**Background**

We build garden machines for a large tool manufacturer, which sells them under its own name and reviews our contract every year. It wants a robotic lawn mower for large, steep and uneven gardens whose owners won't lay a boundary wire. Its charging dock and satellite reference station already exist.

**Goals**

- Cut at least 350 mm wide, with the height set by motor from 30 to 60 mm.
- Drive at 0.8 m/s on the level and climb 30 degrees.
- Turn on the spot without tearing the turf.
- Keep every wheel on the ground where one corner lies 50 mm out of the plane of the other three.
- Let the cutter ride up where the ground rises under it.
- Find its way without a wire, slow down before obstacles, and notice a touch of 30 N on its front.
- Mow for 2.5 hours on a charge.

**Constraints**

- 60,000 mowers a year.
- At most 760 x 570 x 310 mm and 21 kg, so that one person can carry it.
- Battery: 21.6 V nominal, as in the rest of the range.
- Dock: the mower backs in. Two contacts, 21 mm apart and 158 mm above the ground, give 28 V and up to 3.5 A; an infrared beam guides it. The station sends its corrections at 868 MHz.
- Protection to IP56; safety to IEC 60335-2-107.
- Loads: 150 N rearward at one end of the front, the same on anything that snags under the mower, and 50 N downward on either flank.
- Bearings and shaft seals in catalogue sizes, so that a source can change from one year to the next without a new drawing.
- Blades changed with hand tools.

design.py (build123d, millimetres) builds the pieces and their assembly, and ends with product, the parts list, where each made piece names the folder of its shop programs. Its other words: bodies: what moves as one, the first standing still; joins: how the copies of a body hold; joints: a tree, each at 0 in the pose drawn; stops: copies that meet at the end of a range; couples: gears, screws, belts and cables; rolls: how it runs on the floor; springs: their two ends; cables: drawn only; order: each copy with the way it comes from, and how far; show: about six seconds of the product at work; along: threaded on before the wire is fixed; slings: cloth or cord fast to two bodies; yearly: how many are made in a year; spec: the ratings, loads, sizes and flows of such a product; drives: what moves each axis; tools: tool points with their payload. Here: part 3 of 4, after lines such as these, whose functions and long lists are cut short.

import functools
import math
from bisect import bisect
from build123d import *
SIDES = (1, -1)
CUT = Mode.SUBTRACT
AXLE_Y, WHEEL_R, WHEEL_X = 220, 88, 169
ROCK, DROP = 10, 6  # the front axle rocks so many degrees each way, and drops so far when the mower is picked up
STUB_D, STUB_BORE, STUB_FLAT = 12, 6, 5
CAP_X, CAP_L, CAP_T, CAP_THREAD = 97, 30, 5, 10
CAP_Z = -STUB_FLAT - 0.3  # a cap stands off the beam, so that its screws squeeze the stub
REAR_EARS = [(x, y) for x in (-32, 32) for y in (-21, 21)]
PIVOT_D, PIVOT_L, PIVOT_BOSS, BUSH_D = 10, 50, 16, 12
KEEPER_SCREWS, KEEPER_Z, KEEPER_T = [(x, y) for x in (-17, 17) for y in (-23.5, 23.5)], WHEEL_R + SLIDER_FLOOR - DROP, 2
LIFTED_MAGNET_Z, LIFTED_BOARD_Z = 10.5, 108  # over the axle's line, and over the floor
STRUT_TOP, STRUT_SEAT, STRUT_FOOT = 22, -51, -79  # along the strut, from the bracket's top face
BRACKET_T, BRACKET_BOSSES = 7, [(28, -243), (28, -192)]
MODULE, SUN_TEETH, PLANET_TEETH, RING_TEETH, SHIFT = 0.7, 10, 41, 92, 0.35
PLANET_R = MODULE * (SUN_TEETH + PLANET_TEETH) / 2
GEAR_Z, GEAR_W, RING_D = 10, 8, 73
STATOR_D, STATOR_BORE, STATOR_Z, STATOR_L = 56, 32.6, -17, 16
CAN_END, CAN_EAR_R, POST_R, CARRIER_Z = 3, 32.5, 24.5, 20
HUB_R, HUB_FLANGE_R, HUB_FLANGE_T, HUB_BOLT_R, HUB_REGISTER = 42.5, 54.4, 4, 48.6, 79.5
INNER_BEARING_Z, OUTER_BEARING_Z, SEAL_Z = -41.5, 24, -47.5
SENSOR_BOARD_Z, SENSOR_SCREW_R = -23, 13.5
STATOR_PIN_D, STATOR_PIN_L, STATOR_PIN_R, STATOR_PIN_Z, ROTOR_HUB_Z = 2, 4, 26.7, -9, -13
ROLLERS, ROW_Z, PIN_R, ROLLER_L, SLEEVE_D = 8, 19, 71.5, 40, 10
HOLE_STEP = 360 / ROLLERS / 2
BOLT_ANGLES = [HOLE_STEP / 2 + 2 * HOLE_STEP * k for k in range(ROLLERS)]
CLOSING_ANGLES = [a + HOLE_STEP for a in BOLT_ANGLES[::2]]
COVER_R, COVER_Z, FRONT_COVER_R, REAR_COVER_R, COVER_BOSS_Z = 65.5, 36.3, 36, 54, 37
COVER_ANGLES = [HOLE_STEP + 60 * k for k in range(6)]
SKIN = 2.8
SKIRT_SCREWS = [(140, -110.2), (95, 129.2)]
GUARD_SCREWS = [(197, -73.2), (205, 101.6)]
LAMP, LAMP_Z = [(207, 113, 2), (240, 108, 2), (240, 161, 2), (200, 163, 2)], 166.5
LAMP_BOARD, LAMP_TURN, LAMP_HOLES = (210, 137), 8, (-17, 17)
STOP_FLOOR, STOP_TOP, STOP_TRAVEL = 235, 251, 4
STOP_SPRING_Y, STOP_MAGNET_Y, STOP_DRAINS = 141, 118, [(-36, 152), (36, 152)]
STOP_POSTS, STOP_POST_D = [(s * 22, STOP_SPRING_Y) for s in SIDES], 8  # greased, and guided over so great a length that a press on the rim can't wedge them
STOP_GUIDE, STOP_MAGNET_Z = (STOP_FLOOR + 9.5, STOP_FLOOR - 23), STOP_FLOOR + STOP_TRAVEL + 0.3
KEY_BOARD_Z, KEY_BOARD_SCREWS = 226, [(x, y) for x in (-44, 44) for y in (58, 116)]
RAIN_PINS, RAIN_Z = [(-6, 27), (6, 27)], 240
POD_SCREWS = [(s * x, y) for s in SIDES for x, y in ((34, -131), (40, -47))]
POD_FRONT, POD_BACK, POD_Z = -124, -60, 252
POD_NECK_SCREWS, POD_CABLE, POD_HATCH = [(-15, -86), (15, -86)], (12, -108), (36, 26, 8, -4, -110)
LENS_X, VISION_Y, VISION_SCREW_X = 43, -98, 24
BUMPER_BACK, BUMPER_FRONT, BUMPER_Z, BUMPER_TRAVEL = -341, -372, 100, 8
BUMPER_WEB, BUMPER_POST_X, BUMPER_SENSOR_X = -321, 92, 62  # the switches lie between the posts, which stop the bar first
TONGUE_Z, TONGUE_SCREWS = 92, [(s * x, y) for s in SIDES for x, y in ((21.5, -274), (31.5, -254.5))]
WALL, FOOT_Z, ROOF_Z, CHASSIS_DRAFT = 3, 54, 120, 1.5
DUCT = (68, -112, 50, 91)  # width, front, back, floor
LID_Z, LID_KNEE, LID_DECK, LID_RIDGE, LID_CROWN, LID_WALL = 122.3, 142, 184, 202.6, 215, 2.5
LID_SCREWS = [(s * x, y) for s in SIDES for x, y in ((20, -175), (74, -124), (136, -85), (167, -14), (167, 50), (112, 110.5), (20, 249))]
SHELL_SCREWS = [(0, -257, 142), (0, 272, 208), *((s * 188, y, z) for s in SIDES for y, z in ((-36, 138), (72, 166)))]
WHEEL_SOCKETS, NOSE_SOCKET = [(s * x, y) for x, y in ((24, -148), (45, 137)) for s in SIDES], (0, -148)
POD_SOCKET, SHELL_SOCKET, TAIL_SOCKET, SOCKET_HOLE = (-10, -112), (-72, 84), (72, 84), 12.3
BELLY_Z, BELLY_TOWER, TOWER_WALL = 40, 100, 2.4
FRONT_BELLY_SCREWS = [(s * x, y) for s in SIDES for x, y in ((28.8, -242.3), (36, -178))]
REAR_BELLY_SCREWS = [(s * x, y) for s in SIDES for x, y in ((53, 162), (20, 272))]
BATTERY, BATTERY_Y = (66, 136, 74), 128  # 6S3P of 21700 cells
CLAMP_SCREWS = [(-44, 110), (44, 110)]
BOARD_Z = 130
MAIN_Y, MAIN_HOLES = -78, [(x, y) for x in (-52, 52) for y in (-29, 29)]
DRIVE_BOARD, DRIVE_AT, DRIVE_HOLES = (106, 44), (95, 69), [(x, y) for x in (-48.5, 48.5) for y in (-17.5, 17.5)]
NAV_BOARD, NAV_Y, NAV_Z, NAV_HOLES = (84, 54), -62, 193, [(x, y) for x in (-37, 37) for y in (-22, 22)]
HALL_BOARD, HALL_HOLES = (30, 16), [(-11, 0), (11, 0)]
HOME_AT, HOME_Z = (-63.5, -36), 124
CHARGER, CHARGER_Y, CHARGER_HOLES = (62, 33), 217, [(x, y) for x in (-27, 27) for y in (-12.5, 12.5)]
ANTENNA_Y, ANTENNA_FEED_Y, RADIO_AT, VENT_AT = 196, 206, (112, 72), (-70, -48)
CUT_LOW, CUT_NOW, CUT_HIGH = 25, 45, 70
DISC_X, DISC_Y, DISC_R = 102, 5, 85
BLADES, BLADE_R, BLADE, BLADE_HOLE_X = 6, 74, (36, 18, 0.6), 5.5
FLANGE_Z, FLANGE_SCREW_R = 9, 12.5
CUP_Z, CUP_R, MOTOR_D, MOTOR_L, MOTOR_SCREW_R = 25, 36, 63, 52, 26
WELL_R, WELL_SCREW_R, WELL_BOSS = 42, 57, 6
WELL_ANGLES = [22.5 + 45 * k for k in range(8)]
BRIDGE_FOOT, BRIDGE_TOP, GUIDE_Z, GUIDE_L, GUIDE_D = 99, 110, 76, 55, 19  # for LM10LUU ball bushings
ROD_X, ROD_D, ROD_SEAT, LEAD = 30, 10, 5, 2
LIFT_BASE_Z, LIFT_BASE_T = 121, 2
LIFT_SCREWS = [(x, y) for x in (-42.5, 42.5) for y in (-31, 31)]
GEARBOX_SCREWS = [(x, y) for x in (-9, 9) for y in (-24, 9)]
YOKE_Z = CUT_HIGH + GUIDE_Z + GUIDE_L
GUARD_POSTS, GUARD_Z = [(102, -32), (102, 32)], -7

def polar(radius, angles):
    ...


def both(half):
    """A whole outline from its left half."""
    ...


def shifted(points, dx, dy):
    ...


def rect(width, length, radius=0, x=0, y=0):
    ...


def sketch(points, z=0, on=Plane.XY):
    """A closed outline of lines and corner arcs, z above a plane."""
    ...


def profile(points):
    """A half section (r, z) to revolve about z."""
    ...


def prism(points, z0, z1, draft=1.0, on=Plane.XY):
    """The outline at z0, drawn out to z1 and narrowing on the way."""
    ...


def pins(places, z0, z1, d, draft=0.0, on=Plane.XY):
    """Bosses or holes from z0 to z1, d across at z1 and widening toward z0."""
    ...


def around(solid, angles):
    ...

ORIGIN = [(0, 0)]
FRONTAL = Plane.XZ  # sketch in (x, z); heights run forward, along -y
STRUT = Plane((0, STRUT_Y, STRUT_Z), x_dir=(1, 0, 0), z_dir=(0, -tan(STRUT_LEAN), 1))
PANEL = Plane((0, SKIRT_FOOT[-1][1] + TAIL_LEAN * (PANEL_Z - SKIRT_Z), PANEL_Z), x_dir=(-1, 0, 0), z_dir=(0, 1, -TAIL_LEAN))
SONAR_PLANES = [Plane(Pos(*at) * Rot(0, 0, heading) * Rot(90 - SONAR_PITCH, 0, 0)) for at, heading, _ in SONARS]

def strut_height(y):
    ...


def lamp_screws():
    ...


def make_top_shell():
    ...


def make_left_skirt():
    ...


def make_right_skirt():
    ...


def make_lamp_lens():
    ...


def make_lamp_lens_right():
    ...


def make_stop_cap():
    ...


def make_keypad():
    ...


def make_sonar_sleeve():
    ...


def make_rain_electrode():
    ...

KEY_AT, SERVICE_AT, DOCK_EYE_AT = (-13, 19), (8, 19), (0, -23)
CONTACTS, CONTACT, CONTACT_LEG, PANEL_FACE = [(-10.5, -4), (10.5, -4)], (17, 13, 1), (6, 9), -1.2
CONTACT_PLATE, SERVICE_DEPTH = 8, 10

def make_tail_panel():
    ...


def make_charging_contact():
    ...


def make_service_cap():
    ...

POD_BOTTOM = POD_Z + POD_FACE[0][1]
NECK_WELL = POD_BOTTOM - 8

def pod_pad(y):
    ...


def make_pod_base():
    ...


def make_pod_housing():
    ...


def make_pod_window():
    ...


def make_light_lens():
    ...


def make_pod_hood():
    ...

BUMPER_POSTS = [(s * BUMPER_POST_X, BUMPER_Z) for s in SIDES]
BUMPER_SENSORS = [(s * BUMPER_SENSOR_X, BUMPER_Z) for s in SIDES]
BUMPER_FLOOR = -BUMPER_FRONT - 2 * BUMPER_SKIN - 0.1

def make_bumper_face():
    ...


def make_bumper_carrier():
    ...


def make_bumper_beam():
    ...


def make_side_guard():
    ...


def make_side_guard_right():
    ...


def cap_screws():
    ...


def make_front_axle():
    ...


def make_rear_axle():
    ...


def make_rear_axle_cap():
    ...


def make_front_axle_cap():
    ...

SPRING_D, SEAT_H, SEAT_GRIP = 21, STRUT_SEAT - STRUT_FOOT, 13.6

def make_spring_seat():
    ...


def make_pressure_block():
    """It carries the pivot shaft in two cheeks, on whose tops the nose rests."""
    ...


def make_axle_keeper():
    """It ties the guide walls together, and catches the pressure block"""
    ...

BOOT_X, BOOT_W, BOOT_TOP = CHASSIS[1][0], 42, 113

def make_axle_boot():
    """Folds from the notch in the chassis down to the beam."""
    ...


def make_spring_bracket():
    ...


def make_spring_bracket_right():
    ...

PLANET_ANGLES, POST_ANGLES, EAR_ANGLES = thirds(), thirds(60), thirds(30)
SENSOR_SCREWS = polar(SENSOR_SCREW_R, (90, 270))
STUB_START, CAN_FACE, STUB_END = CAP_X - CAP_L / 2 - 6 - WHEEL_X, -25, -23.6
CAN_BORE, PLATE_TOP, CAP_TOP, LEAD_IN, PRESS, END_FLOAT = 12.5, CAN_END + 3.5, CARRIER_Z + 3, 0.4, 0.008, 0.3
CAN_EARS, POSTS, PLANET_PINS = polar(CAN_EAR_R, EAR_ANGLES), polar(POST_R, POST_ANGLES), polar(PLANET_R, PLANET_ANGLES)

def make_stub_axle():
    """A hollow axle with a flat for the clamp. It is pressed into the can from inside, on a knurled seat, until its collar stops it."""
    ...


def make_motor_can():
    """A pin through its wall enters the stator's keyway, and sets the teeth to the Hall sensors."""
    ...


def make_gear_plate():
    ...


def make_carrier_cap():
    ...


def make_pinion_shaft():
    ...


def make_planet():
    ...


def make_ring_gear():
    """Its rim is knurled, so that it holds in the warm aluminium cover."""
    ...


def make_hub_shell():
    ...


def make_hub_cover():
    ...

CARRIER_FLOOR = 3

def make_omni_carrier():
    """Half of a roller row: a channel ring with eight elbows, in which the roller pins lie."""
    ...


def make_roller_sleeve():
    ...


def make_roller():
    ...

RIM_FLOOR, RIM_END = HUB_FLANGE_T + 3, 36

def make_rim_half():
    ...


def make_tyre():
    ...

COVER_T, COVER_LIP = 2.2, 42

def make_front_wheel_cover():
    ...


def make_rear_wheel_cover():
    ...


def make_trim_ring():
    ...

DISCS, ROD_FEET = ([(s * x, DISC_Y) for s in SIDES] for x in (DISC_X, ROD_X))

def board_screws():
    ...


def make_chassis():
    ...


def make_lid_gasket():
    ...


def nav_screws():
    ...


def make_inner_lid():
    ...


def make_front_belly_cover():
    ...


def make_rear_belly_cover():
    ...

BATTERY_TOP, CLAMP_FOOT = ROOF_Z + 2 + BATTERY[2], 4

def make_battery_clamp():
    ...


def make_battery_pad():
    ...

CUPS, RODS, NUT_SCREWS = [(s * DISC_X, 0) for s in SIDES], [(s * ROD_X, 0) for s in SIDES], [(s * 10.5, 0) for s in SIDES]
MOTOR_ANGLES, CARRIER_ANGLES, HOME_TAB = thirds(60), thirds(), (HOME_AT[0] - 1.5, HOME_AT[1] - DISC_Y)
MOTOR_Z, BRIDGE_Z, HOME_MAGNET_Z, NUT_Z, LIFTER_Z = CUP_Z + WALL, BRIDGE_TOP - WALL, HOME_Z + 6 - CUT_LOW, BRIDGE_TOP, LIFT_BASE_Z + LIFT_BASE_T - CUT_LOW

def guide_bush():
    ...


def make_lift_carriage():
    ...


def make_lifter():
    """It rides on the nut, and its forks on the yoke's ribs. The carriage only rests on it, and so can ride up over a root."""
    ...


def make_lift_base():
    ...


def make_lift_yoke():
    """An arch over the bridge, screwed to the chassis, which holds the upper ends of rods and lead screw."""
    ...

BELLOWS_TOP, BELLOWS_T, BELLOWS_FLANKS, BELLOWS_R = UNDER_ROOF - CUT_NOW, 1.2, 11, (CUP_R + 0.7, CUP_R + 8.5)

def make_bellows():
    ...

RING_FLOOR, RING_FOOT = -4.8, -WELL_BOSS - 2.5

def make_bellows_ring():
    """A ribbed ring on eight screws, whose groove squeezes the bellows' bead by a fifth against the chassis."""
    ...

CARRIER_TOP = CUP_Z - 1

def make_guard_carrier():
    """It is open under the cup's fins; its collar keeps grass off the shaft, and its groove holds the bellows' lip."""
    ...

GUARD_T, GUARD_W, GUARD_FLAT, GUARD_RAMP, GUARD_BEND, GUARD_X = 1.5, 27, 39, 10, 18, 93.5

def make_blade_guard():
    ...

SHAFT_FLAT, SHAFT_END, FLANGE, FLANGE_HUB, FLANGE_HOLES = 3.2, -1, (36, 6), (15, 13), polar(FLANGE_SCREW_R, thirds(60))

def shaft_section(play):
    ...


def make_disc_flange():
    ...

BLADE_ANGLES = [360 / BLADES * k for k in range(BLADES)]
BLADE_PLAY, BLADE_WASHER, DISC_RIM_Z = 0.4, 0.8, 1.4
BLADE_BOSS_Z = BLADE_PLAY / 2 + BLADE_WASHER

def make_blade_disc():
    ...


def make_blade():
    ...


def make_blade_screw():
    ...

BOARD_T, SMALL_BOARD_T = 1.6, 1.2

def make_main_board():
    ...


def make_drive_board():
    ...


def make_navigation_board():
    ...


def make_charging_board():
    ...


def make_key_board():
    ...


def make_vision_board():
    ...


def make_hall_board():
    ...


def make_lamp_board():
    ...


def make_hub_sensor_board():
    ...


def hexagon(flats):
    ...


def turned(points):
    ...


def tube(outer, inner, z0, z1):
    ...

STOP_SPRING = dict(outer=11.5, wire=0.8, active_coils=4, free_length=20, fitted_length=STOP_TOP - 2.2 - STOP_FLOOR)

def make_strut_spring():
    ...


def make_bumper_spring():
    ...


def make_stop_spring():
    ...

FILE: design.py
@functools.cache
def screw(kind, d, length):
    """ISO 7380 button head, ISO 4762 cap head, or a pan-head screw that cuts its own thread."""
    r = d / 2
    head = {"ISO7380": [(0.95 * d, 0), (0.95 * d, 0.08 * d), (0.75 * d, 0.36 * d), (0.39 * d, 0.55 * d)], "ISO4762": [(0.875 * d, 0), (0.875 * d, 0.9 * d), (0.79 * d, d)],
            "TAPPING": [(0.95 * d, 0), (0.95 * d, 0.48 * d), (0.62 * d, 0.83 * d)]}[kind]
    point = [(0.1 * d, -length), (r, 0.8 * d - length)] if kind == "TAPPING" else [(0.39 * d, -length), (r, 0.12 * d - length)]
    with BuildPart() as part:
        revolve(profile([(0, -length), *point, (r, 0), *head, (0, head[-1][1])]), Axis.Z)
        extrude(sketch(hexagon(0.62 * d), head[-1][1]), 0.38 * d, dir=(0, 0, -1), mode=CUT)
    return part.part


def nut(d, flats, height, collar=0.0):
    with BuildPart() as part:
        extrude(sketch(hexagon(flats)), height, dir=(0, 0, 1))
        if collar:
            add(pins(ORIGIN, height, height + collar, 0.8 * flats, 15))
        add(pins(ORIGIN, 0, height + collar, d), mode=CUT)
    return part.part


def bearing(bore, outer, width):
    """Its inner and its outer ring."""
    between = bore + 0.32 * (outer - bore)
    def ring(race, fit):
        edge = fit + math.copysign(0.3, race - fit)
        return turned([(race, 0), (edge, 0), (fit, 0.3), (fit, width - 0.3), (edge, width), (race, width)])
    return ring(between / 2, bore / 2), ring(between / 2 + 0.05, outer / 2)


def dowel(d, length):
    return turned([(0, 0), (0.4 * d, 0), (d / 2, d / 10), (d / 2, length - d / 10), (0.4 * d, length), (0, length)])


def o_ring(bore, cord):
    with BuildPart() as ring:
        Torus((bore + cord) / 2, cord / 2)
    return ring.part


def set_screw(d, length):
    return turned([(0, -length), (0.38 * d, -length), (d / 2, 0.12 * d - length), (d / 2, 0), (0.28 * d, 0), (0.28 * d, -0.4 * d), (0, -0.4 * d)])


def flanged_bush():
    bore, outer = PIVOT_D / 2 + 0.04, BUSH_D / 2 + 0.02
    return turned([(bore, -11), (outer - 0.3, -11), (outer, -10.4), (outer, 0), (9, 0), (9, 1), (bore, 1)])


def shaft_seal():
    return turned([(11, 0), (11, 5), (9.6, 5), (9.6, 1.4), (7.4, 1.4), (7.4, 4.4), (6.5, 4.4), (5.9, 3.4), (6.4, 1), (6.4, 0)])


def grommet(hole, bore, length):
    """A rubber bush with one flange."""
    return turned([(bore / 2, 1.5), (hole / 2 + 1.5, 1.5, 0.6), (hole / 2 + 1.5, 0), (hole / 2 + 0.1, 0), (hole / 2 + 0.1, -length), (bore / 2, -length)])


SOCKET_BACK, SOCKET_NOSE, PLUG_END = -9, 11.5, 30


def wall_socket():
    """It is put through the wall from inside, lead and all, and seals under its flange."""
    return turned([(2.6, SOCKET_BACK), (5, SOCKET_BACK), (5.5, -3), (8.5, -3), (8.5, 0), (6, 0), (6, SOCKET_NOSE - 0.6), (5.4, SOCKET_NOSE), (4, SOCKET_NOSE), (4, 3), (2.6, 3)])


def wall_plug():
    return turned([(2.6, 3.5), (3.6, 3.5), (4.02, 4.2), (4.02, SOCKET_NOSE), (5.4, SOCKET_NOSE), (5.4, 15), (4.8, 16), (4.8, 22), (5.4, 23), (3.4, PLUG_END), (2.6, PLUG_END)])


def antenna():
    with BuildPart() as part:
        add([*pins(ORIGIN, 0, 1, 62), prism(rect(36, 36, 3), 1, 8, 0)])
    return part.part


def hub_stator():
    """A wound stack of twelve teeth, with a keyway behind the first."""
    top = STATOR_Z + STATOR_L
    with BuildPart() as stator:
        add(tube(STATOR_D, STATOR_BORE, STATOR_Z, top))
        add(around(prism(rect(8, 8, 2.5, 21.4), STATOR_Z - 3, top + 3, 0), range(0, 360, 30)))
        add(prism(rect(4, STATOR_PIN_D + 0.06, 0, STATOR_PIN_R + 1.7), STATOR_Z, top, 0), mode=CUT)
    return stator.part


def hub_rotor():
    """Its web stands back from the sensor board: the cable's cores arch over in the hollow, on their way to their pads."""
    rim, top, web = STATOR_BORE / 2 - 0.5, STATOR_Z + STATOR_L, ROTOR_HUB_Z + 1
    return turned([(2.49, ROTOR_HUB_Z), (5, ROTOR_HUB_Z), (5, web), (12, web), (12, -19), (rim, -19), (rim, top), (12, top), (12, web + 3), (5, web + 3), (5, -7), (4, -6), (4, -5), (2.49, -5)])


def blade_motor():
    with BuildPart() as motor:
        revolve(profile([(4.1, -2), (12.5, -2), (12.5, 0), (MOTOR_D / 2, 0), (MOTOR_D / 2, MOTOR_L - 4, 3), (13, MOTOR_L - 4), (12, MOTOR_L), (0, MOTOR_L), (0, MOTOR_L - 4), (4.1, MOTOR_L - 4)]), Axis.Z)
        add(pins(polar(MOTOR_SCREW_R, MOTOR_ANGLES + CARRIER_ANGLES), 0, 10, 4), mode=CUT)
    return motor.part


def blade_motor_shaft():
    with BuildPart() as shaft:
        add(pins(ORIGIN, FLANGE_Z + 13, MOTOR_Z + MOTOR_L - 4.2, 8) + pins(ORIGIN, SHAFT_END, FLANGE_Z + 0.5, 6))
        add(pins(ORIGIN, FLANGE_Z + 13, FLANGE_Z + 16, 12))  # the collar that the flange is drawn against
        extrude(shaft_section(0).moved(Pos(0, 0, FLANGE_Z + 0.5)), 12.5, dir=(0, 0, 1))
    return shaft.part


def lift_gearmotor():
    with BuildPart() as motor:
        add(prism(rect(32, 46, 3, y=-8), 0, -21.5, 0))
        add(pins([(0, -13)], 31, 62, 24.4, on=FRONTAL) + pins([(0, -13)], 62, 71, 21, on=FRONTAL))
        add(pins(GEARBOX_SCREWS, 0, -8, 3) + pins(ORIGIN, 0, -16, 6.1), mode=CUT)
    return motor.part


def lift_gearmotor_shaft():
    with BuildPart() as shaft:
        add(pins(ORIGIN, -15.9, 12, 6))
        add(prism(rect(2, 8, 0, 3.5), 3, 12, 0), mode=CUT)
    return shaft.part


def lead_screw():
    top = YOKE_Z - LIFT_BASE_Z
    with BuildPart() as part:
        revolve(profile([(3.01, 2.5), (6, 2.5), (6, 13.5), (3.95, 13.5), (3.95, top - 1), (3.2, top), (2.5, top), (2.5, top + 5), (0, top + 5), (0, 12.2), (3.01, 12.2)]), Axis.Z)
        add(pins([(0, 7.5)], 0, 6, 3, on=Plane.YZ), mode=CUT)
    return part.part


def lead_nut():
    with BuildPart() as part:
        add([prism(rect(28, 14, 6), 0, 3.5, 0), *pins(ORIGIN, 0, 15, 12)])
        add(pins(ORIGIN, 0, 15, 8) + pins(NUT_SCREWS, 0, 3.5, 3.2), mode=CUT)
    return part.part


ROD_L = YOKE_Z + ROD_SEAT - DUCT[3]


def block(points, z0, z1):
    with BuildPart() as part:
        add(prism(points, z0, z1, 0))
    return part.part


def sonar():
    return turned([(0, 1.2), (7, 1.2, 0.6), (7, -0.6), (6.5, -1.1), (6.5, -2.1), (7, -2.6), (7, -6), (7.8, -6), (7.8, -8), (6, -8), (6, -14), (0, -14)])


def camera():
    length = VISION_Y - BOARD_T - POD_FRONT
    with BuildPart() as part:
        add(prism(rect(14, 11, 1), 0, 8, 0))
        revolve(profile([(0, 8), (5.4, 8), (5.4, 14), (7, 15), (7, length), (5, length), (4, length - 1), (0, length - 0.4)]), Axis.Z)
    return part.part


def service_socket():
    with BuildPart() as part:
        add(prism(rect(22, 23, 3), 0, -SERVICE_DEPTH, 0))
        add([prism(rect(19, 20, 2), 0, -2, 0), prism(rect(8.4, 2.6, 1.3), 0, -8, 0)], mode=CUT)
    return part.part


def line_plug(d, cable, length):
    """A sealed plug and its socket, mated, on their cable."""
    r, bore = d / 2, cable / 2
    return turned([(bore, 0), (bore + 0.8, 0), (r - 0.6, 0.2 * length), (r - 0.6, 0.4 * length), (r, 0.4 * length), (r, 0.6 * length), (r - 0.6, 0.6 * length),
                   (r - 0.6, 0.8 * length), (bore + 0.8, length), (bore, length)])


def panel_unit(size, flange, proud, depth):
    """A unit that is pushed into a window of the tail panel."""
    with BuildPart() as part:
        add([prism(rect(*size), 0, -depth, 0), prism(rect(*flange), 0, proud, 5)])
    return part.part


# ---------------------------------------------------------------- assembly

HERE, FLIP = [Location()], Rot(180, 0, 0)
AXLES = [Pos(0, t * AXLE_Y, WHEEL_R) for t in (-1, 1)]
FRONT, REAR = AXLES[:1], AXLES[1:]
HUBS = [axle * Plane((s * WHEEL_X, 0, 0), x_dir=(0, 0, -1), z_dir=(s, 0, 0)).location for axle in AXLES for s in SIDES]
OMNIS, DRIVERS = HUBS[:2], HUBS[2:]
ROWS = [hub * Pos(0, 0, t * ROW_Z) * Rot(0, 0, HOLE_STEP * (t < 0)) for hub in OMNIS for t in SIDES]
ROLLER_PLACES = [row * Rot(0, 0, 360 / ROLLERS * k) * Pos(PIN_R, 0, 0) * Rot(90, 0, 0) for row in ROWS for k in range(ROLLERS)]
PLANET_PLACES = [hub * Rot(0, 0, a) * Pos(PLANET_R, 0, GEAR_Z) * Rot(0, 0, a * SUN_TEETH / PLANET_TEETH) for hub in HUBS for a in PLANET_ANGLES]
STRUTS = [STRUT.location * Pos(s * CAP_X, 0) for s in SIDES]
LIFT, DECK = [Pos(0, DISC_Y, LIFT_BASE_Z)], [Pos(0, DISC_Y, CUT_NOW)]
HEADS = [Pos(s * DISC_X, DISC_Y, CUT_NOW) * Rot(0, 0, 90 - 90 * s) for s in SIDES]
PIVOTS = [head * Rot(0, 0, a) * Pos(BLADE_R, 0) for head in HEADS for a in BLADE_ANGLES]
AHEAD, TAIL, POD = [FRONTAL.location], [PANEL.location], [FRONTAL.location * Pos(0, POD_Z)]
HALL_PLACES = [*(FRONTAL.location * Pos(x, z, 5 - BUMPER_WEB) for x, z in BUMPER_SENSORS), Pos(*HOME_AT, HOME_Z) * Rot(0, 0, 90), Pos(0, -AXLE_Y, LIFTED_BOARD_Z) * FLIP]
LAMP_PLACES = [Pos(s * LAMP_BOARD[0], LAMP_BOARD[1], LAMP_Z) * Rot(0, 0, s * LAMP_TURN) for s in SIDES]
BUMPER_PLUG = (5, -185, 54)
ROOF_PORTS = [Pos(*at, ROOF_Z) * FLIP for at in (*WHEEL_SOCKETS, NOSE_SOCKET)]
LID_PORTS = [Pos(*at, LID_DECK - LID_WALL) for at in (POD_SOCKET, SHELL_SOCKET, TAIL_SOCKET)]
SIDE_X = [(s * CAP_X, 0) for s in SIDES]


def put(part, frames=HERE, places=ORIGIN, z=0.0, turn=Location()):
    """Copies of a piece in each frame, at each place; z is one height, or a function of the place."""
    return [frame * Pos(p[0], p[1], z(*p) if callable(z) else z) * turn * part for frame in frames for p in places]


if __name__ == "__main__":
    button, cap_head, tapping = (functools.partial(screw, kind) for kind in ("ISO7380", "ISO4762", "TAPPING"))
    lock_nut, magnet, home_flat = nut(4, 7, 3.2, 1.8), turned([(0, 0), (3, 0), (3, 3), (0, 3)]), Plane.YZ.location
    wheel_bearing, rotor_bearing, screw_bearing = bearing(12, 28, 8), bearing(5, 16, 5), bearing(5, 11, 5)
    assembly = Compound(children=[
        *put(make_chassis()),  # Chassis
        *put(make_top_shell()),  # Top shell
        *put(make_left_skirt()),  # Left skirt
        *put(make_right_skirt()),  # Right skirt
        *put(make_side_guard()),  # Left side guard
        *put(make_side_guard_right()),  # Right side guard
        *put(make_front_belly_cover()),  # Front belly cover
        *put(make_rear_belly_cover()),  # Rear belly cover
        *put(tapping(4.2, 16), HERE, SHELL_SCREWS, lambda x, y, z: z - TOWER_WALL, FLIP),  # Shell screw
        *put(tapping(3.5, 13), HERE, both(SKIRT_SCREWS), FOOT_Z, FLIP),  # Skirt screw
        *put(tapping(3.5, 16), HERE, both(GUARD_SCREWS), FOOT_Z - WALL, FLIP),  # Side guard screw
        *put(tapping(3.5, 13), HERE, FRONT_BELLY_SCREWS + REAR_BELLY_SCREWS, BELLY_TOWER - WALL, FLIP),  # Belly screw

        *put(make_sonar_sleeve(), [plane.location for plane in SONAR_PLANES]),  # Sonar sleeve
        *put(sonar(), [plane.location for plane in SONAR_PLANES]),  # Ultrasonic sensor
        *put(make_rain_electrode(), HERE, RAIN_PINS, RAIN_Z),  # Rain electrode
        *put(make_lamp_lens()),  # Left lamp lens
        *put(make_lamp_lens_right()),  # Right lamp lens
        *put(make_lamp_board(), LAMP_PLACES),  # Lamp board
        *put(tapping(2.2, 6.5), HERE, lamp_screws(), LAMP_Z + SMALL_BOARD_T),  # Lamp board screw
        *put(turned([(0.95, 0), (2.7, 0), (2.5, -2.6), (0.95, -2.6)]), LAMP_PLACES),  # Lamp bung
        *put(make_keypad()),  # Keypad
        *put(make_key_board(), z=KEY_BOARD_Z - BOARD_T),  # Key board
        *put(tapping(2.9, 9.5), HERE, KEY_BOARD_SCREWS, KEY_BOARD_Z - BOARD_T, FLIP),  # Key board screw
        *put(make_stop_cap()),  # Stop cap
        *put(make_stop_spring(), HERE, [(0, STOP_SPRING_Y)], STOP_FLOOR),  # Stop spring
        *put(magnet, HERE, [(0, STOP_MAGNET_Y)], STOP_MAGNET_Z),  # Stop magnet
        *put(tube(10, 5.3, 0, 1), HERE, STOP_POSTS, STOP_GUIDE[1], FLIP),  # Stop washer
        *put(tapping(4.2, 16), HERE, STOP_POSTS, STOP_GUIDE[1] - 1, FLIP),  # Stop screw

        *put(make_tail_panel(), TAIL),  # Tail panel
        *put(make_charging_contact(), TAIL, CONTACTS, PANEL_FACE - CONTACT[2]),  # Charging contact
        *put(make_service_cap(), TAIL, [SERVICE_AT], PANEL_FACE),  # Service cap
        *put(service_socket(), TAIL, [SERVICE_AT], -SKIN - 2),  # Service socket
        *put(panel_unit((9, 19, 1.5), (11, 22, 2), 3.5, 14), TAIL, [KEY_AT], PANEL_FACE),  # Safety key
        *put(panel_unit((35, 11, 2), (37, 13, 3), 1, 9), TAIL, [DOCK_EYE_AT], PANEL_FACE),  # Docking receiver

        *put(make_pod_base()),  # Pod base
        *put(tapping(3.5, 13), HERE, POD_SCREWS, lambda x, y: pod_pad(y)),  # Pod base screw
        *put(grommet(11.2, 3.4, 4.6), HERE, [POD_CABLE], POD_BOTTOM - 2.6, FLIP),  # Pod grommet
        *put(make_pod_housing()),  # Pod housing
        *put(tapping(2.9, 9.5), HERE, POD_NECK_SCREWS, NECK_WELL - 2.5, FLIP),  # Pod neck screw
        *put(make_pod_hood()),  # Pod hood
        *put(make_pod_window(), POD, z=-POD_FRONT),  # Pod window
        *put(make_light_lens(), POD, z=-POD_FRONT),  # Fill light lens
        *put(make_vision_board(), POD, z=-VISION_Y),  # Vision board
        *put(tapping(2.9, 9.5), POD, [(s * VISION_SCREW_X, 0) for s in SIDES], BOARD_T - VISION_Y),  # Vision board screw
        *put(camera(), POD, [(s * LENS_X, 0) for s in SIDES], BOARD_T - VISION_Y),  # Camera

        *put(make_bumper_face()),  # Bumper face
        *put(make_bumper_carrier()),  # Bumper carrier
        *put(make_bumper_beam()),  # Bumper beam
        *put(make_bumper_spring(), AHEAD, BUMPER_POSTS, -BUMPER_WEB),  # Bumper spring
        *put(tube(10, 5.3, 0, 1), AHEAD, BUMPER_POSTS, -BUMPER_WEB - WALL, FLIP),  # Bumper washer
        *put(tapping(4.2, 16), AHEAD, BUMPER_POSTS, -BUMPER_WEB - WALL - 1, FLIP),  # Bumper screw
        *put(magnet, AHEAD, BUMPER_SENSORS, 17 - BUMPER_WEB),  # Bumper magnet
        *put(tapping(4.2, 16), HERE, TONGUE_SCREWS, TONGUE_Z - WALL, FLIP),  # Tongue screw
        *put(line_plug(8, 2.5, 36), AHEAD, both([BUMPER_PLUG[::2]]), -BUMPER_PLUG[1]),  # Bumper plug
        *put(make_hall_board(), HALL_PLACES),  # Hall board
        *put(tapping(2.2, 6.5), HALL_PLACES, HALL_HOLES, SMALL_BOARD_T),  # Hall board screw

        *put(make_front_axle(), FRONT),  # Front axle
        *put(make_rear_axle(), REAR),  # Rear axle
        *put(tapping(4.2, 19), REAR, REAR_EARS, -STUB_FLAT, FLIP),  # Rear axle screw
        *put(make_front_axle_cap(), FRONT, SIDE_X),  # Front axle cap
        *put(make_rear_axle_cap(), REAR, SIDE_X),  # Rear axle cap
        *put(button(4, 12), AXLES, cap_screws(), CAP_Z - CAP_T, FLIP),  # Axle cap screw
        *put(flanged_bush(), [AXLES[0] * Rot(s * 90, 0, 0) for s in SIDES], z=PIVOT_BOSS),  # Pivot bush
        *put(dowel(PIVOT_D, PIVOT_L), [AXLES[0] * FRONTAL.location], z=-PIVOT_L / 2),  # Pivot shaft
        *put(make_pressure_block(), FRONT),  # Pressure block
        *put(make_axle_keeper(), HERE, [(0, -AXLE_Y)], KEEPER_Z - KEEPER_T),  # Axle keeper
        *put(tapping(4.2, 16), HERE, shifted(KEEPER_SCREWS, 0, -AXLE_Y), KEEPER_Z - KEEPER_T, FLIP),  # Axle keeper screw
        *put(magnet, FRONT, z=LIFTED_MAGNET_Z),  # Axle magnet
        *put(make_axle_boot(), [AXLES[0] * Plane((s * BOOT_X, 0, 0), x_dir=(0, s, 0), z_dir=(s, 0, 0)).location for s in SIDES]),  # Axle boot
        *put(make_spring_seat(), STRUTS, z=STRUT_FOOT),  # Spring seat
        *put(cap_head(4, 20), STRUTS, z=STRUT_FOOT + SEAT_GRIP),  # Spring seat screw
        *put(make_strut_spring(), STRUTS, z=STRUT_SEAT),  # Strut spring
        *put(make_spring_bracket(), [STRUT.location]),  # Left spring bracket
        *put(make_spring_bracket_right(), [STRUT.location]),  # Right spring bracket

        *put(tapping(3.5, 13), HERE, both(BRACKET_BOSSES), lambda x, y: strut_height(y) - 4.3 / STRUT.z_dir.Z, FLIP),  # Bracket screw

        *put(make_stub_axle(), HUBS),  # Stub axle
        *put(grommet(STUB_BORE, 4.9, 6), HUBS, z=STUB_START, turn=FLIP),  # Stub grommet
        *put(make_motor_can(), HUBS),  # Motor can
        *put(make_hub_sensor_board(), HUBS, z=SENSOR_BOARD_Z),  # Hub sensor board
        *put(tapping(2.2, 6.5), HUBS, SENSOR_SCREWS, SENSOR_BOARD_Z + SMALL_BOARD_T),  # Sensor board screw
        *put(hub_stator(), HUBS),  # Hub stator
        *put(dowel(STATOR_PIN_D, STATOR_PIN_L), HUBS, [(STATOR_PIN_R, 0)], STATOR_PIN_Z, Plane.YZ.location),  # Stator pin
        *put(hub_rotor(), HUBS),  # Hub rotor
        *put(make_pinion_shaft(), HUBS),  # Pinion shaft
        *put(rotor_bearing[0], [hub * Pos(0, 0, z) for hub in HUBS for z in (0, -5)]),  # Rotor bearing inner
        *put(rotor_bearing[1], [hub * Pos(0, 0, z) for hub in HUBS for z in (0, -5)]),  # Rotor bearing outer
        *put(make_gear_plate(), HUBS),  # Gear plate
        *put(button(3, 8), HUBS, CAN_EARS, PLATE_TOP),  # Gear plate screw
        *put(dowel(5, 20), HUBS, PLANET_PINS, CAN_END),  # Planet pin
        *put(make_planet(), PLANET_PLACES),  # Planet
        *put(make_carrier_cap(), HUBS),  # Carrier cap
        *put(button(3, 8), HUBS, POSTS, CAP_TOP),  # Carrier cap screw
        *put(make_ring_gear(), HUBS, z=GEAR_Z - 0.5),  # Ring gear
        *put(wheel_bearing[0], [hub * Pos(0, 0, z) for hub in HUBS for z in (INNER_BEARING_Z, OUTER_BEARING_Z)]),  # Wheel bearing inner
        *put(wheel_bearing[1], [hub * Pos(0, 0, z) for hub in HUBS for z in (INNER_BEARING_Z, OUTER_BEARING_Z)]),  # Wheel bearing outer
        *put(shaft_seal(), HUBS, z=SEAL_Z),  # Shaft seal
        *put(o_ring(83, 1.5), HUBS, z=-0.575),  # Hub O-ring
        *put(make_hub_shell(), HUBS),  # Hub shell
        *put(make_hub_cover(), HUBS),  # Hub cover
        *put(button(4, 8), HUBS, polar(HUB_BOLT_R, CLOSING_ANGLES), HUB_FLANGE_T),  # Closing screw

        *put(make_omni_carrier(), [row * turn for row in ROWS for turn in (FLIP, Location())]),  # Omni carrier
        *put(make_roller(), ROLLER_PLACES),  # Roller
        *put(make_roller_sleeve(), ROLLER_PLACES),  # Roller sleeve
        *put(dowel(4, 55), ROLLER_PLACES, z=-27.5),  # Roller pin
        *put(cap_head(4, 50), OMNIS, polar(HUB_BOLT_R, BOLT_ANGLES), ROW_Z + CARRIER_FLOOR),  # Omni bolt
        *put(lock_nut, [hub * Rot(0, 0, a) for hub in OMNIS for a in BOLT_ANGLES], [(HUB_BOLT_R, 0)], -ROW_Z - CARRIER_FLOOR, Rot(180, 0, 30)),  # Omni nut
        *put(make_rim_half(), [hub * turn for hub in DRIVERS for turn in (Rot(0, 0, HOLE_STEP) * FLIP, Location())]),  # Rim half
        *put(make_tyre(), DRIVERS),  # Tyre
        *put(cap_head(4, 20), DRIVERS, polar(HUB_BOLT_R, BOLT_ANGLES[::2]), RIM_FLOOR),  # Rim bolt
        *put(lock_nut, DRIVERS, polar(HUB_BOLT_R, BOLT_ANGLES[::2]), -RIM_FLOOR, FLIP),  # Rim nut
        *put(make_front_wheel_cover(), OMNIS),  # Front wheel cover
        *put(make_rear_wheel_cover(), DRIVERS),  # Rear wheel cover
        *put(make_trim_ring(), HUBS),  # Trim ring
        *put(button(3, 8), OMNIS, polar(FRONT_COVER_R, COVER_ANGLES), COVER_BOSS_Z + 2),  # Front cover screw
        *put(tapping(2.9, 13), DRIVERS, polar(REAR_COVER_R, COVER_ANGLES), COVER_Z + COVER_T),  # Rear cover screw

        *put(make_lift_base(), LIFT),  # Lift base
        *put(tapping(3.5, 16), LIFT, LIFT_SCREWS, LIFT_BASE_T + WALL),  # Lift base screw
        *put(lift_gearmotor(), LIFT),  # Lift gearmotor
        *put(lift_gearmotor_shaft(), LIFT),  # Lift gearmotor shaft
        *put(button(3, 8), LIFT, GEARBOX_SCREWS, LIFT_BASE_T),  # Gearmotor screw
        *put(lead_screw(), LIFT),  # Lead screw
        *put(set_screw(3, 3), LIFT, [(5.5, 0)], 7.5, home_flat),  # Set screw
        *put(dowel(ROD_D, ROD_L), HERE, ROD_FEET, DUCT[3]),  # Guide rod
        *put(make_lift_yoke(), LIFT, z=YOKE_Z - LIFT_BASE_Z),  # Lift yoke
        *put(screw_bearing[0], LIFT, z=YOKE_Z - LIFT_BASE_Z),  # Yoke bearing inner
        *put(screw_bearing[1], LIFT, z=YOKE_Z - LIFT_BASE_Z),  # Yoke bearing outer
        *put(make_lift_carriage(), DECK),  # Lift carriage
        *put(guide_bush(), DECK, RODS, GUIDE_Z),  # Guide bush
        *put(make_lifter(), DECK),  # Lifter
        *put(lead_nut(), DECK, z=NUT_Z),  # Lead nut
        *put(tapping(2.9, 13), DECK, NUT_SCREWS, NUT_Z + 3.5),  # Lead nut screw
        *put(magnet, DECK, [HOME_TAB], HOME_MAGNET_Z),  # Home magnet
        *put(make_bellows(), HEADS),  # Bellows
        *put(make_bellows_ring(), HEADS, z=BELLOWS_TOP),  # Bellows ring
        *put(tapping(2.9, 9.5), HEADS, polar(WELL_SCREW_R, WELL_ANGLES), BELLOWS_TOP + RING_FOOT, FLIP),  # Bellows ring screw

        *put(o_ring(59, 1.5), HEADS, z=MOTOR_Z - 0.575),  # Motor O-ring
        *put(blade_motor(), HEADS, z=MOTOR_Z),  # Blade motor
        *put(blade_motor_shaft(), HEADS),  # Blade motor shaft
        *put(button(4, 10), HEADS, polar(MOTOR_SCREW_R, MOTOR_ANGLES), CUP_Z, FLIP),  # Blade motor screw
        *put(make_guard_carrier(), HEADS),  # Guard carrier
        *put(button(4, 14), HEADS, polar(MOTOR_SCREW_R, CARRIER_ANGLES), CARRIER_TOP - WALL, FLIP),  # Guard carrier screw
        *put(make_blade_guard(), HEADS, [(GUARD_X, 0)], GUARD_Z),  # Blade guard
        *put(tapping(3.5, 13), HEADS, GUARD_POSTS, GUARD_Z - GUARD_T, FLIP),  # Blade guard screw
        *put(make_disc_flange(), HEADS, z=FLANGE_Z),  # Disc flange
        *put(tube(12, 6.4, 0, 1.6), HEADS, z=FLANGE_Z, turn=FLIP),  # Flange washer
        *put(nut(6, 10, 5.2, 1.8), HEADS, z=FLANGE_Z - 1.6, turn=FLIP),  # Flange nut
        *put(make_blade_disc(), HEADS),  # Blade disc
        *put(button(4, 8), HEADS, FLANGE_HOLES, FLANGE_Z - WALL, FLIP),  # Disc screw
        *put(tube(5, 4, -6, 0), PIVOTS, z=BLADE_BOSS_Z, turn=FLIP),  # Blade insert
        *put(tube(9, 4.3, 0, BLADE_WASHER), PIVOTS, z=BLADE_BOSS_Z, turn=FLIP),  # Blade washer
        *put(make_blade(), PIVOTS, [(BLADE_HOLE_X, 0)]),  # Blade
        *put(make_blade_screw(), PIVOTS, z=BLADE_PLAY / 2),  # Blade screw

        *put(make_inner_lid()),  # Inner lid
        *put(make_lid_gasket()),  # Lid gasket
        *put(tapping(3.5, 13), HERE, LID_SCREWS, LID_Z + WALL),  # Lid screw
        *put(block(rect(*BATTERY[:2], 6), 0, BATTERY[2]), HERE, [(0, BATTERY_Y)], ROOF_Z + 2),  # Battery
        *put(make_battery_pad(), HERE, [(0, BATTERY_Y)], ROOF_Z),  # Battery pad
        *put(make_battery_clamp()),  # Battery clamp
        *put(tapping(3.5, 13), HERE, CLAMP_SCREWS, LID_Z + CLAMP_FOOT),  # Battery clamp screw
        *put(make_main_board(), HERE, [(0, MAIN_Y)], BOARD_Z),  # Main board
        *put(make_drive_board(), HERE, both([DRIVE_AT]), BOARD_Z),  # Drive board
        *put(tapping(2.9, 9.5), HERE, board_screws(), BOARD_Z + BOARD_T),  # Board screw
        *put(make_charging_board(), HERE, [(0, CHARGER_Y)], BOARD_Z),  # Charging board
        *put(tapping(2.2, 6.5), HERE, shifted(CHARGER_HOLES, 0, CHARGER_Y), BOARD_Z + BOARD_T),  # Charging board screw
        *put(make_navigation_board(), HERE, [(0, NAV_Y)], NAV_Z - 3, Rot(0, 180, 0)),  # Navigation board
        *put(tapping(2.9, 9.5), HERE, nav_screws(), NAV_Z - 3 - BOARD_T, FLIP),  # Navigation board screw
        *put(antenna(), HERE, [(0, ANTENNA_Y)], LID_RIDGE),  # Antenna
        *put(block(rect(40, 14, 1), 0, -0.8), HERE, both([RADIO_AT]), LID_DECK - LID_WALL),  # Radio antenna
        *put(turned([(0, 0), (14.5, 0), (14.5, 0.4), (0, 0.4)]), HERE, [VENT_AT], LID_DECK),  # Vent
        *put(wall_socket(), ROOF_PORTS[:4]),  # Wheel socket
        *put(wall_plug(), ROOF_PORTS[:4]),  # Wheel plug
        *put(wall_socket(), ROOF_PORTS[4:]),  # Nose socket
        *put(wall_plug(), ROOF_PORTS[4:]),  # Nose plug
        *put(nut(12, 18, 6), ROOF_PORTS, z=WALL),  # Chassis socket nut
        *put(wall_socket(), LID_PORTS[:1]),  # Pod socket
        *put(wall_plug(), LID_PORTS[:1]),  # Pod plug
        *put(wall_socket(), LID_PORTS[1:2]),  # Shell socket
        *put(wall_plug(), LID_PORTS[1:2]),  # Shell plug
        *put(wall_socket(), LID_PORTS[2:]),  # Tail socket
        *put(wall_plug(), LID_PORTS[2:]),  # Tail plug
        *put(nut(12, 18, 6), LID_PORTS, z=LID_WALL),  # Lid socket nut
    ])


# ---------------------------------------------------------------- product

WHITE, GREY, DARK, BLACK, ORANGE = "#f1f1f3 plastic", "#74787c plastic", "#36383c plastic", "#1b1c1e plastic", "#f47a16 plastic"
CAST, GREY_PAINT, BLACK_PAINT, RUBBER = "aluminium A380", "#74787c paint", "#1b1c1e paint", "#26272a rubber"
MADE = {  # material, finish
    "Chassis": ("PC-ABS", BLACK), "Top shell": ("ASA", WHITE), "Left skirt": ("ASA", DARK), "Right skirt": ("ASA", DARK), "Inner lid": ("PC-ABS", BLACK),
    "Left side guard": ("PP", ORANGE), "Right side guard": ("PP", ORANGE), "Front belly cover": ("PP-GF30", BLACK), "Rear belly cover": ("PP-GF30", BLACK),
    "Sonar sleeve": ("rubber EPDM", RUBBER), "Rain electrode": ("stainless steel 304", "stainless steel"),
    "Left lamp lens": ("PC", "#e8641c plastic"), "Right lamp lens": ("PC", "#e8641c plastic"),
    "Keypad": ("rubber EPDM", "#9a9da2 rubber"), "Stop cap": ("PC", "#b81a28 plastic"), "Stop spring": ("stainless steel 304", "stainless steel"),
    "Tail panel": ("ASA", DARK), "Charging contact": ("brass C260", "nickel"), "Service cap": ("rubber EPDM", RUBBER),
    "Pod base": (CAST, GREY_PAINT), "Pod housing": ("ASA", GREY), "Pod hood": ("ASA", WHITE), "Pod window": ("PC", "#0c0d10 plastic"), "Fill light lens": ("PC", "clear"),
    "Bumper face": ("ASA", WHITE), "Bumper carrier": ("ASA", DARK), "Bumper beam": ("PA6-GF30", BLACK), "Bumper spring": ("stainless steel 304", "stainless steel"),
    "Front axle": (CAST, GREY_PAINT), "Rear axle": (CAST, GREY_PAINT), "Front axle cap": (CAST, GREY_PAINT), "Rear axle cap": (CAST, GREY_PAINT),
    "Pressure block": ("PA6-GF30", BLACK), "Axle keeper": ("galvanised steel DX51D", "zinc steel"), "Axle boot": ("rubber EPDM", RUBBER),
    "Spring seat": ("PA6-GF30", BLACK), "Strut spring": ("spring steel", "#c4182c paint"),
    "Left spring bracket": (CAST, GREY_PAINT), "Right spring bracket": (CAST, GREY_PAINT),
    "Stub axle": ("stainless steel 303", "stainless steel"), "Motor can": (CAST, "aluminium"), "Gear plate": (CAST, "aluminium"), "Carrier cap": (CAST, "aluminium"),
    "Pinion shaft": ("case-hardening steel 16MnCr5", "steel"), "Planet": ("acetal (POM)", "#ece8dc plastic"), "Ring gear": ("steel C45", "steel"),
    "Hub shell": (CAST, BLACK_PAINT), "Hub cover": (CAST, BLACK_PAINT),
    "Omni carrier": ("PA6-GF30", BLACK), "Roller": ("rubber EPDM", "#44464b rubber"), "Roller sleeve": ("PA6", BLACK), "Rim half": ("PP-GF30", BLACK), "Tyre": ("rubber NR", RUBBER),
    "Front wheel cover": ("ASA", BLACK), "Rear wheel cover": ("ASA", BLACK), "Trim ring": ("ASA", WHITE),
    "Lift base": ("galvanised steel DX51D", "zinc steel"), "Lift yoke": ("PA6-GF30", BLACK), "Lift carriage": (CAST, BLACK_PAINT), "Lifter": ("PA6-GF30", BLACK),
    "Bellows": ("rubber EPDM", RUBBER), "Bellows ring": ("PA6-GF30", BLACK), "Guard carrier": ("PA6-GF30", BLACK), "Blade guard": ("steel DC01", BLACK_PAINT),
    "Disc flange": ("sintered stainless steel", "stainless steel"), "Blade disc": ("PA6-GF30", BLACK),
    "Blade": ("stainless steel 420", "stainless steel"), "Blade screw": ("bolt steel 23MnB4", "zinc steel"),
    "Lid gasket": ("silicone", "#b8452f rubber"), "Battery pad": ("foam", RUBBER), "Battery clamp": ("PC-ABS", BLACK),
    **{f"{name} board": ("FR4", "#1d6b3a plastic") for name in ("Main", "Drive", "Charging", "Navigation", "Key", "Vision", "Hall", "Lamp", "Hub sensor")},
}
STANDARD = {
    "TAPPING 2.2x6.5": ["Lamp board screw", "Hall board screw", "Sensor board screw", "Charging board screw"],
    "TAPPING 2.9x9.5": ["Key board screw", "Pod neck screw", "Vision board screw", "Bellows ring screw", "Board screw", "Navigation board screw"],
    "TAPPING 2.9x13": ["Rear cover screw", "Lead nut screw"], "TAPPING 3.5x16": ["Side guard screw", "Lift base screw"],
    "TAPPING 3.5x13": ["Skirt screw", "Belly screw", "Pod base screw", "Bracket screw", "Blade guard screw", "Lid screw", "Battery clamp screw"],
    "TAPPING 4.2x16": ["Shell screw", "Bumper screw", "Tongue screw", "Stop screw", "Axle keeper screw"], "TAPPING 4.2x19": ["Rear axle screw"],
    "ISO7380 M3x8": ["Gear plate screw", "Carrier cap screw", "Front cover screw", "Gearmotor screw"], "ISO7380 M4x8": ["Closing screw", "Disc screw"],
    "ISO7380 M4x10": ["Blade motor screw"], "ISO7380 M4x12": ["Axle cap screw"], "ISO7380 M4x14": ["Guard carrier screw"],
    "ISO4762 M4x20": ["Spring seat screw", "Rim bolt"], "ISO4762 M4x50": ["Omni bolt"], "ISO4026 M3x3": ["Set screw"],
    "ISO10511 M4": ["Omni nut", "Rim nut"], "ISO7040 M6": ["Flange nut"], "ISO7089 M4": ["Blade washer"], "ISO7089 M5": ["Bumper washer", "Stop washer"],
    "ISO7089 M6": ["Flange washer"], "ORING 59x1.5": ["Motor O-ring"], "INSERT M4x6": ["Blade insert"],
    "ISO2338 10x50": ["Pivot shaft"], "ISO2338 5x20": ["Planet pin"], "ISO2338 4x55": ["Roller pin"], "ISO2338 2x4": ["Stator pin"], "ORING 83x1.5": ["Hub O-ring"],
    "BEARING 625-2RS": ["Rotor bearing inner", "Rotor bearing outer"], "BEARING 6001-2RS": ["Wheel bearing inner", "Wheel bearing outer"], "BEARING 685-2RS": ["Yoke bearing inner", "Yoke bearing outer"],
    "MAGNET 6x3": ["Stop magnet", "Bumper magnet", "Home magnet", "Axle magnet"],
    "ISO4035 M12x1.5": ["Chassis socket nut", "Lid socket nut"],
}


def tapped(places, z0, z1, d, male=False):
    return [{"male": male, "d": d, "pitch": {3: 0.5, 4: 0.7, 6: 1, 12: 1.5}[d], "from": [*p, z0], "to": [*p, z1]} for p in places]


def unit(name, material, finish, grams, threads=None):
    return {"bought": name, "material": material, "finish": finish, "grams": grams, **({"threads": threads} if threads else {})}


HUB_MOTOR, BLADE_MOTOR = "frameless brushless motor 56 x 16, 24 V 45 W, 0.42 N m, with keyway", "sealed brushless motor 63 x 52, 21.6 V 110 W, 3000 rpm, with Hall sensors and thermistor"
GEARMOTOR, SCREW_SET = "worm gear motor 12 V 3 W, 90 rpm, 0.12 N m at 0.25 A, with pulse counter", "lead screw Tr8x2 with coupling end and flange nut"
PORTS = {"Wheel": "9 poles, 5 A", "Nose": "5 poles, 1 A", "Pod": "10 poles, 1 A", "Shell": "8 poles, 1 A", "Tail": "10 poles, 5 A"}
UNITS = {
    "Hub stator": unit(HUB_MOTOR, "electrical steel", "copper", 215), "Hub rotor": unit(HUB_MOTOR, "steel", "nickel", 70),
    "Blade motor": unit(BLADE_MOTOR, "aluminium", BLACK_PAINT, 540, tapped(polar(MOTOR_SCREW_R, MOTOR_ANGLES + CARRIER_ANGLES), 0, 10, 4)),
    "Blade motor shaft": unit(BLADE_MOTOR, "stainless steel", "stainless steel", 25, tapped(ORIGIN, SHAFT_END, FLANGE_Z + 0.5, 6, male=True)),
    "Lift gearmotor": unit(GEARMOTOR, "zinc", "zinc steel", 150, tapped(GEARBOX_SCREWS, 0, -8, 3)), "Lift gearmotor shaft": unit(GEARMOTOR, "steel", "steel", 6),
    "Lead screw": unit(SCREW_SET, "stainless steel", "stainless steel", 32, [{"male": False, "d": 3, "pitch": 0.5, "from": [6, 0, 7.5], "to": [2.6, 0, 7.5]}]),
    "Lead nut": unit(SCREW_SET, "brass", "brass", 15),
    "Guide rod": unit(f"hardened and ground guide rod {ROD_D} h6 x {ROD_L}, chromed", "hardened shaft steel", "chrome", 70),
    "Guide bush": unit("linear ball bearing LM10LUU, 10 x 19 x 55", "steel", "steel", 60),
    "Pivot bush": unit("flanged plain bush 10 x 12 x 12, flange 18 x 1", "acetal (POM)", BLACK, 1),
    "Shaft seal": unit("rotary shaft seal 12 x 22 x 5 NBR", "rubber NBR", RUBBER, 3),
    "Stub grommet": unit("cable grommet for a 6 mm hole, EPDM", "rubber EPDM", RUBBER, 0.2), "Pod grommet": unit("cable grommet for an 11 mm hole, EPDM", "rubber EPDM", RUBBER, 0.7),
    "Lamp bung": unit("tapered cable bung for a 5 mm hole, silicone", "silicone", RUBBER, 0.1),
    "Bumper plug": unit("sealed in-line plug and socket, 3 poles, 1 A", "PA6", BLACK, 3),
    **{f"{name} socket": unit(f"sealed bulkhead socket M12 x 1.5, rear mounting, keyed, {poles}", "PA6", BLACK, 5, tapped(ORIGIN, 0, SOCKET_NOSE, 12, male=True)) for name, poles in PORTS.items()},
    **{f"{name} plug": unit(f"sealed push-in plug, keyed, {poles}", "PA6", BLACK, 3) for name, poles in PORTS.items()},
    "Service socket": unit("sealed USB-C service socket with serial bridge, 5 V", "ABS", BLACK, 5),
    "Vent": unit("adhesive vent membrane 29 mm on polyester backing, IP67, passes air and sound", "PET", WHITE, 0.2),
    "Radio antenna": unit("adhesive film antenna 40 x 14, 868 MHz and 2.4 GHz, with U.FL lead", "FR4", BLACK, 2),
    "Battery": unit("lithium-ion battery 21.6 V 12 Ah, 18 cells 6S3P, with protection board, thermistor and 30 A fuse", "ABS", "#2a5fa8 plastic", 1550),
    "Antenna": unit("active GNSS patch antenna 36 x 36 on a 62 mm ground plane, 3.3 V", "ceramic", "#d9c7a0 plastic", 36),
    "Ultrasonic sensor": unit("waterproof ultrasonic range sensor 14 mm, 40 kHz, 5 V", "aluminium", "#c9cbce paint", 6),
    "Camera": unit("camera module 640 x 480 with M12 lens and frame trigger, 3.3 V", "ABS", "#14161c plastic", 6),
    "Safety key": unit("sealed key switch with removable key, 30 V 1 A", "ABS", ORANGE, 6),
    "Docking receiver": unit("infrared docking receiver module, 5 V", "PC", "#0c0d10 plastic", 5),
}
# Fasteners and pins are stainless, but for those in the grease of hubs and lift. Screws in metal threads carry a locking patch.
DRY = ("Planet pin", "Stator pin", "Gear plate screw", "Carrier cap screw", "Sensor board screw", "Set screw")
PIECES = {
    **{name: {"folder": name.lower().replace(" ", "_"), "material": material, "finish": finish} for name, (material, finish) in MADE.items()},
    **{name: {"bought": size} for size, names in STANDARD.items() for name in names},
    **{name: {"bought": size, "material": "stainless steel 304", "finish": "stainless steel"}
       for size, names in STANDARD.items() for name in names if size.startswith(("TAPPING", "ISO")) and name not in DRY},
    **UNITS,
}


def lot(piece, count=1, k=0):
    """The k-th lot of so many copies."""
    return [f"{piece}-{k * count + n + 1}" for n in range(count)]


def lots(counts, k=0):
    return [copy for piece, count in counts.items() for copy in lot(piece, count, k)]


def xyz(v):
    return [round(c, 3) + 0.0 for c in v]


def spot(frame, x=0.0, y=0.0, z=0.0):
    return xyz((frame * Pos(x, y, z)).position)


def way(frame, sign=1):
    return xyz(Plane(frame).z_dir * sign)


def hinge(name, on, frame, **more):
    return {"name": name, "type": "hinge", "on": on, "moves": name, "at": spot(frame), "axis": way(frame), **more}


def slide(name, at, axis, low, high, on="frame", **more):
    return {"name": name, "type": "slide", "on": on, "moves": name, "at": at, "axis": axis, "range": [low, high], **more}


CORNERS, HANDS = ("front left", "front right", "rear left", "rear right"), ("left", "right")
BEARERS = ("front axle", "front axle", "frame", "frame")
HUB_FIXED = {"Stub axle": 1, "Stub grommet": 1, "Stator pin": 1, "Motor can": 1, "Hub sensor board": 1, "Sensor board screw": 2, "Hub stator": 1, "Rotor bearing outer": 2, "Gear plate": 1,
             "Gear plate screw": 3, "Planet pin": 3, "Carrier cap": 1, "Carrier cap screw": 3, "Wheel bearing inner": 2}
HUB_TURNING = {"Hub shell": 1, "Hub cover": 1, "Ring gear": 1, "Wheel bearing outer": 2, "Shaft seal": 1, "Hub O-ring": 1, "Closing screw": 4, "Trim ring": 1}
OMNI = {"Omni carrier": 4, "Roller pin": 2 * ROLLERS, "Omni bolt": 8, "Omni nut": 8, "Front wheel cover": 1, "Front cover screw": 6}
TYRED = {"Rim half": 2, "Tyre": 1, "Rim bolt": 4, "Rim nut": 4, "Rear wheel cover": 1, "Rear cover screw": 6}
BODIES = {
    "frame": ["Chassis-1"],
    "wheel drop": lots({"Pressure block": 1, "Pivot shaft": 1}),
    "front axle": lots({"Front axle": 1, "Axle magnet": 1, "Pivot bush": 2, "Front axle cap": 2, "Axle cap screw": 8, "Spring seat": 2, "Spring seat screw": 2}) + lots(HUB_FIXED, 0) + lots(HUB_FIXED, 1),
    **{f"{corner} wheel": lots(HUB_TURNING, k) + lots((OMNI, TYRED)[k // 2], k % 2) for k, corner in enumerate(CORNERS)},
    **{f"{corner} rotor": lots({"Hub rotor": 1, "Pinion shaft": 1, "Rotor bearing inner": 2}, k) for k, corner in enumerate(CORNERS)},
    **{f"planet {k + 1}": lot("Planet", 1, k) for k in range(len(PLANET_PLACES))},
    **{f"roller {k + 1}": lots({"Roller": 1, "Roller sleeve": 1}, k) for k in range(len(ROLLER_PLACES))},
    "cutting height": lots({"Lifter": 1, "Lead nut": 1, "Lead nut screw": 2}),
    "deck float": lots({"Lift carriage": 1, "Guide bush": 2, "Motor O-ring": 2, "Home magnet": 1, "Blade motor": 2, "Blade motor screw": 6,
                        "Guard carrier": 2, "Guard carrier screw": 6, "Blade guard": 2, "Blade guard screw": 4, "Bellows": 2}),
    "lead screw": lots({"Lift gearmotor shaft": 1, "Lead screw": 1, "Set screw": 1, "Yoke bearing inner": 1}),
    **{f"{hand} disc": lots({"Blade motor shaft": 1, "Disc flange": 1, "Flange washer": 1, "Flange nut": 1, "Blade disc": 1, "Disc screw": 3, "Blade insert": BLADES, "Blade washer": BLADES, "Blade screw": BLADES}, k) for k, hand in enumerate(HANDS)},
    **{f"blade {k + 1}": lot("Blade", 1, k) for k in range(len(PIVOTS))},
    "bumper": lots({"Bumper face": 1, "Bumper carrier": 1, "Bumper washer": 2, "Bumper screw": 2, "Bumper magnet": 2}),
    "stop button": lots({"Stop cap": 1, "Stop magnet": 1, "Stop washer": 2, "Stop screw": 2}),
}
AXIS_X = [Pos(hub.position) * Plane.YZ.location for hub in HUBS]  # every wheel counts its turns about +x
JOINTS = [
    slide("wheel drop", spot(AXLES[0]), [0, 0, -1], 0, DROP, lifted=True),
    hinge("front axle", "wheel drop", AXLES[0] * FRONTAL.location, range=[-ROCK, ROCK], lifted=True),
    *(hinge(f"{corner} {part}", BEARERS[k], AXIS_X[k]) for part in ("wheel", "rotor") for k, corner in enumerate(CORNERS)),
    *(hinge(f"planet {k + 1}", BEARERS[k // 3], Pos(place.position) * Plane.YZ.location) for k, place in enumerate(PLANET_PLACES)),
    *(hinge(f"roller {k + 1}", f"{CORNERS[k // (2 * ROLLERS)]} wheel", place) for k, place in enumerate(ROLLER_PLACES)),
    slide("cutting height", spot(DECK[0], z=BRIDGE_Z), [0, 0, 1], CUT_LOW - CUT_NOW, CUT_HIGH - CUT_NOW),
    slide("deck float", spot(DECK[0], z=BRIDGE_Z), [0, 0, 1], 0, CUT_HIGH - CUT_NOW, "cutting height"),  # up to the yoke, where the guards lie higher than the belly
    hinge("lead screw", "frame", LIFT[0]),
    *(hinge(f"{hand} disc", "deck float", head) for hand, head in zip(HANDS, HEADS)),
    *(hinge(f"blade {k + 1}", f"{HANDS[k // BLADES]} disc", pivot) for k, pivot in enumerate(PIVOTS)),
    slide("bumper", [0, BUMPER_WEB, BUMPER_Z], [0, 1, 0], 0, BUMPER_TRAVEL),
    slide("stop button", [0, STOP_SPRING_Y, STOP_FLOOR], [0, 0, -1], 0, STOP_TRAVEL),
]
STOPS = [
    *({"joint": "front axle", "at": s * ROCK, "between": ["Front axle-1", "Chassis-1"]} for s in SIDES),
    {"joint": "cutting height", "at": CUT_LOW - CUT_NOW, "between": ["Lifter-1", "Lift base-1"]},
    {"joint": "cutting height", "at": CUT_HIGH - CUT_NOW, "between": ["Lift carriage-1", "Lift yoke-1"]},
    {"joint": "deck float", "at": 0, "between": ["Lift carriage-1", "Lifter-1"]},
    {"joint": "deck float", "at": CUT_HIGH - CUT_NOW, "between": ["Lift carriage-1", "Lift yoke-1"]},
    {"joint": "wheel drop", "at": 0, "between": ["Pressure block-1", "Chassis-1"]},
    {"joint": "wheel drop", "at": DROP, "between": ["Pressure block-1", "Axle keeper-1"]},
    {"joint": "bumper", "at": 0, "between": ["Bumper washer-1", "Bumper beam-1"]},
    {"joint": "bumper", "at": BUMPER_TRAVEL, "between": ["Bumper carrier-1", "Bumper beam-1"]},
    {"joint": "stop button", "at": 0, "between": ["Stop washer-1", "Top shell-1"]},
    {"joint": "stop button", "at": STOP_TRAVEL, "between": ["Stop cap-1", "Top shell-1"]},
]
COUPLES = [
    *({"follows": f"planet {k + 1}", "drive": f"{CORNERS[k // 3]} wheel", "ratio": RING_TEETH / PLANET_TEETH, "between": [f"Planet-{k + 1}", f"Ring gear-{k // 3 + 1}"]} for k in range(len(PLANET_PLACES))),
    *({"follows": f"{corner} rotor", "drive": f"planet {3 * k + 1}", "ratio": -PLANET_TEETH / SUN_TEETH, "between": [f"Pinion shaft-{k + 1}", f"Planet-{3 * k + 1}"]} for k, corner in enumerate(CORNERS)),
    {"follows": "lead screw", "drive": "cutting height", "ratio": -360 / LEAD, "between": ["Lead screw-1", "Lead nut-1"], "unit": True},
]
DRIVES = [
    *({"joint": f"{corner} wheel", "by": [f"Hub stator-{k + 1}", f"Hub rotor-{k + 1}"], "rated": 3.5, "peak": 6, "speed": 600} for k, corner in enumerate(CORNERS)),
    *({"joint": f"{hand} disc", "by": [f"Blade motor-{k + 1}", f"Blade motor shaft-{k + 1}"], "rated": 0.35, "peak": 0.45, "speed": 18000} for k, hand in enumerate(HANDS)),
    {"joint": "cutting height", "by": ["Lift gearmotor-1", "Lift gearmotor shaft-1"], "rated": 100, "peak": 200, "speed": 3},
]
SPRINGS = [
    *({"copy": f"Strut spring-{k + 1}", "from": ["front axle", spot(strut, z=STRUT_SEAT)], "to": ["frame", spot(strut, z=STRUT_TOP)]} for k, strut in enumerate(STRUTS)),
    *({"copy": f"Bumper spring-{k + 1}", "from": ["frame", [x, BUMPER_WEB, z]], "to": ["bumper", [x, -BUMPER_FLOOR, z]]} for k, (x, z) in enumerate(BUMPER_POSTS)),
    {"copy": "Stop spring-1", "from": ["frame", [0, STOP_SPRING_Y, STOP_FLOOR]], "to": ["stop button", [0, STOP_SPRING_Y, STOP_FLOOR + STOP_SPRING["fitted_length"]]]},
]


def joined(how, piece, count, host, each=None, first=0):
    """So many copies of a piece, each so many of them in one copy of the host."""
    return [[f"{piece}-{first + n + 1}", f"{host}-{n // (each or count) + 1}", how] for n in range(count)]


JOINS = [
    *joined("press", "Sonar sleeve", 3, "Top shell"), *joined("press", "Ultrasonic sensor", 3, "Sonar sleeve", 1), *joined("glue", "Rain electrode", 2, "Top shell"),
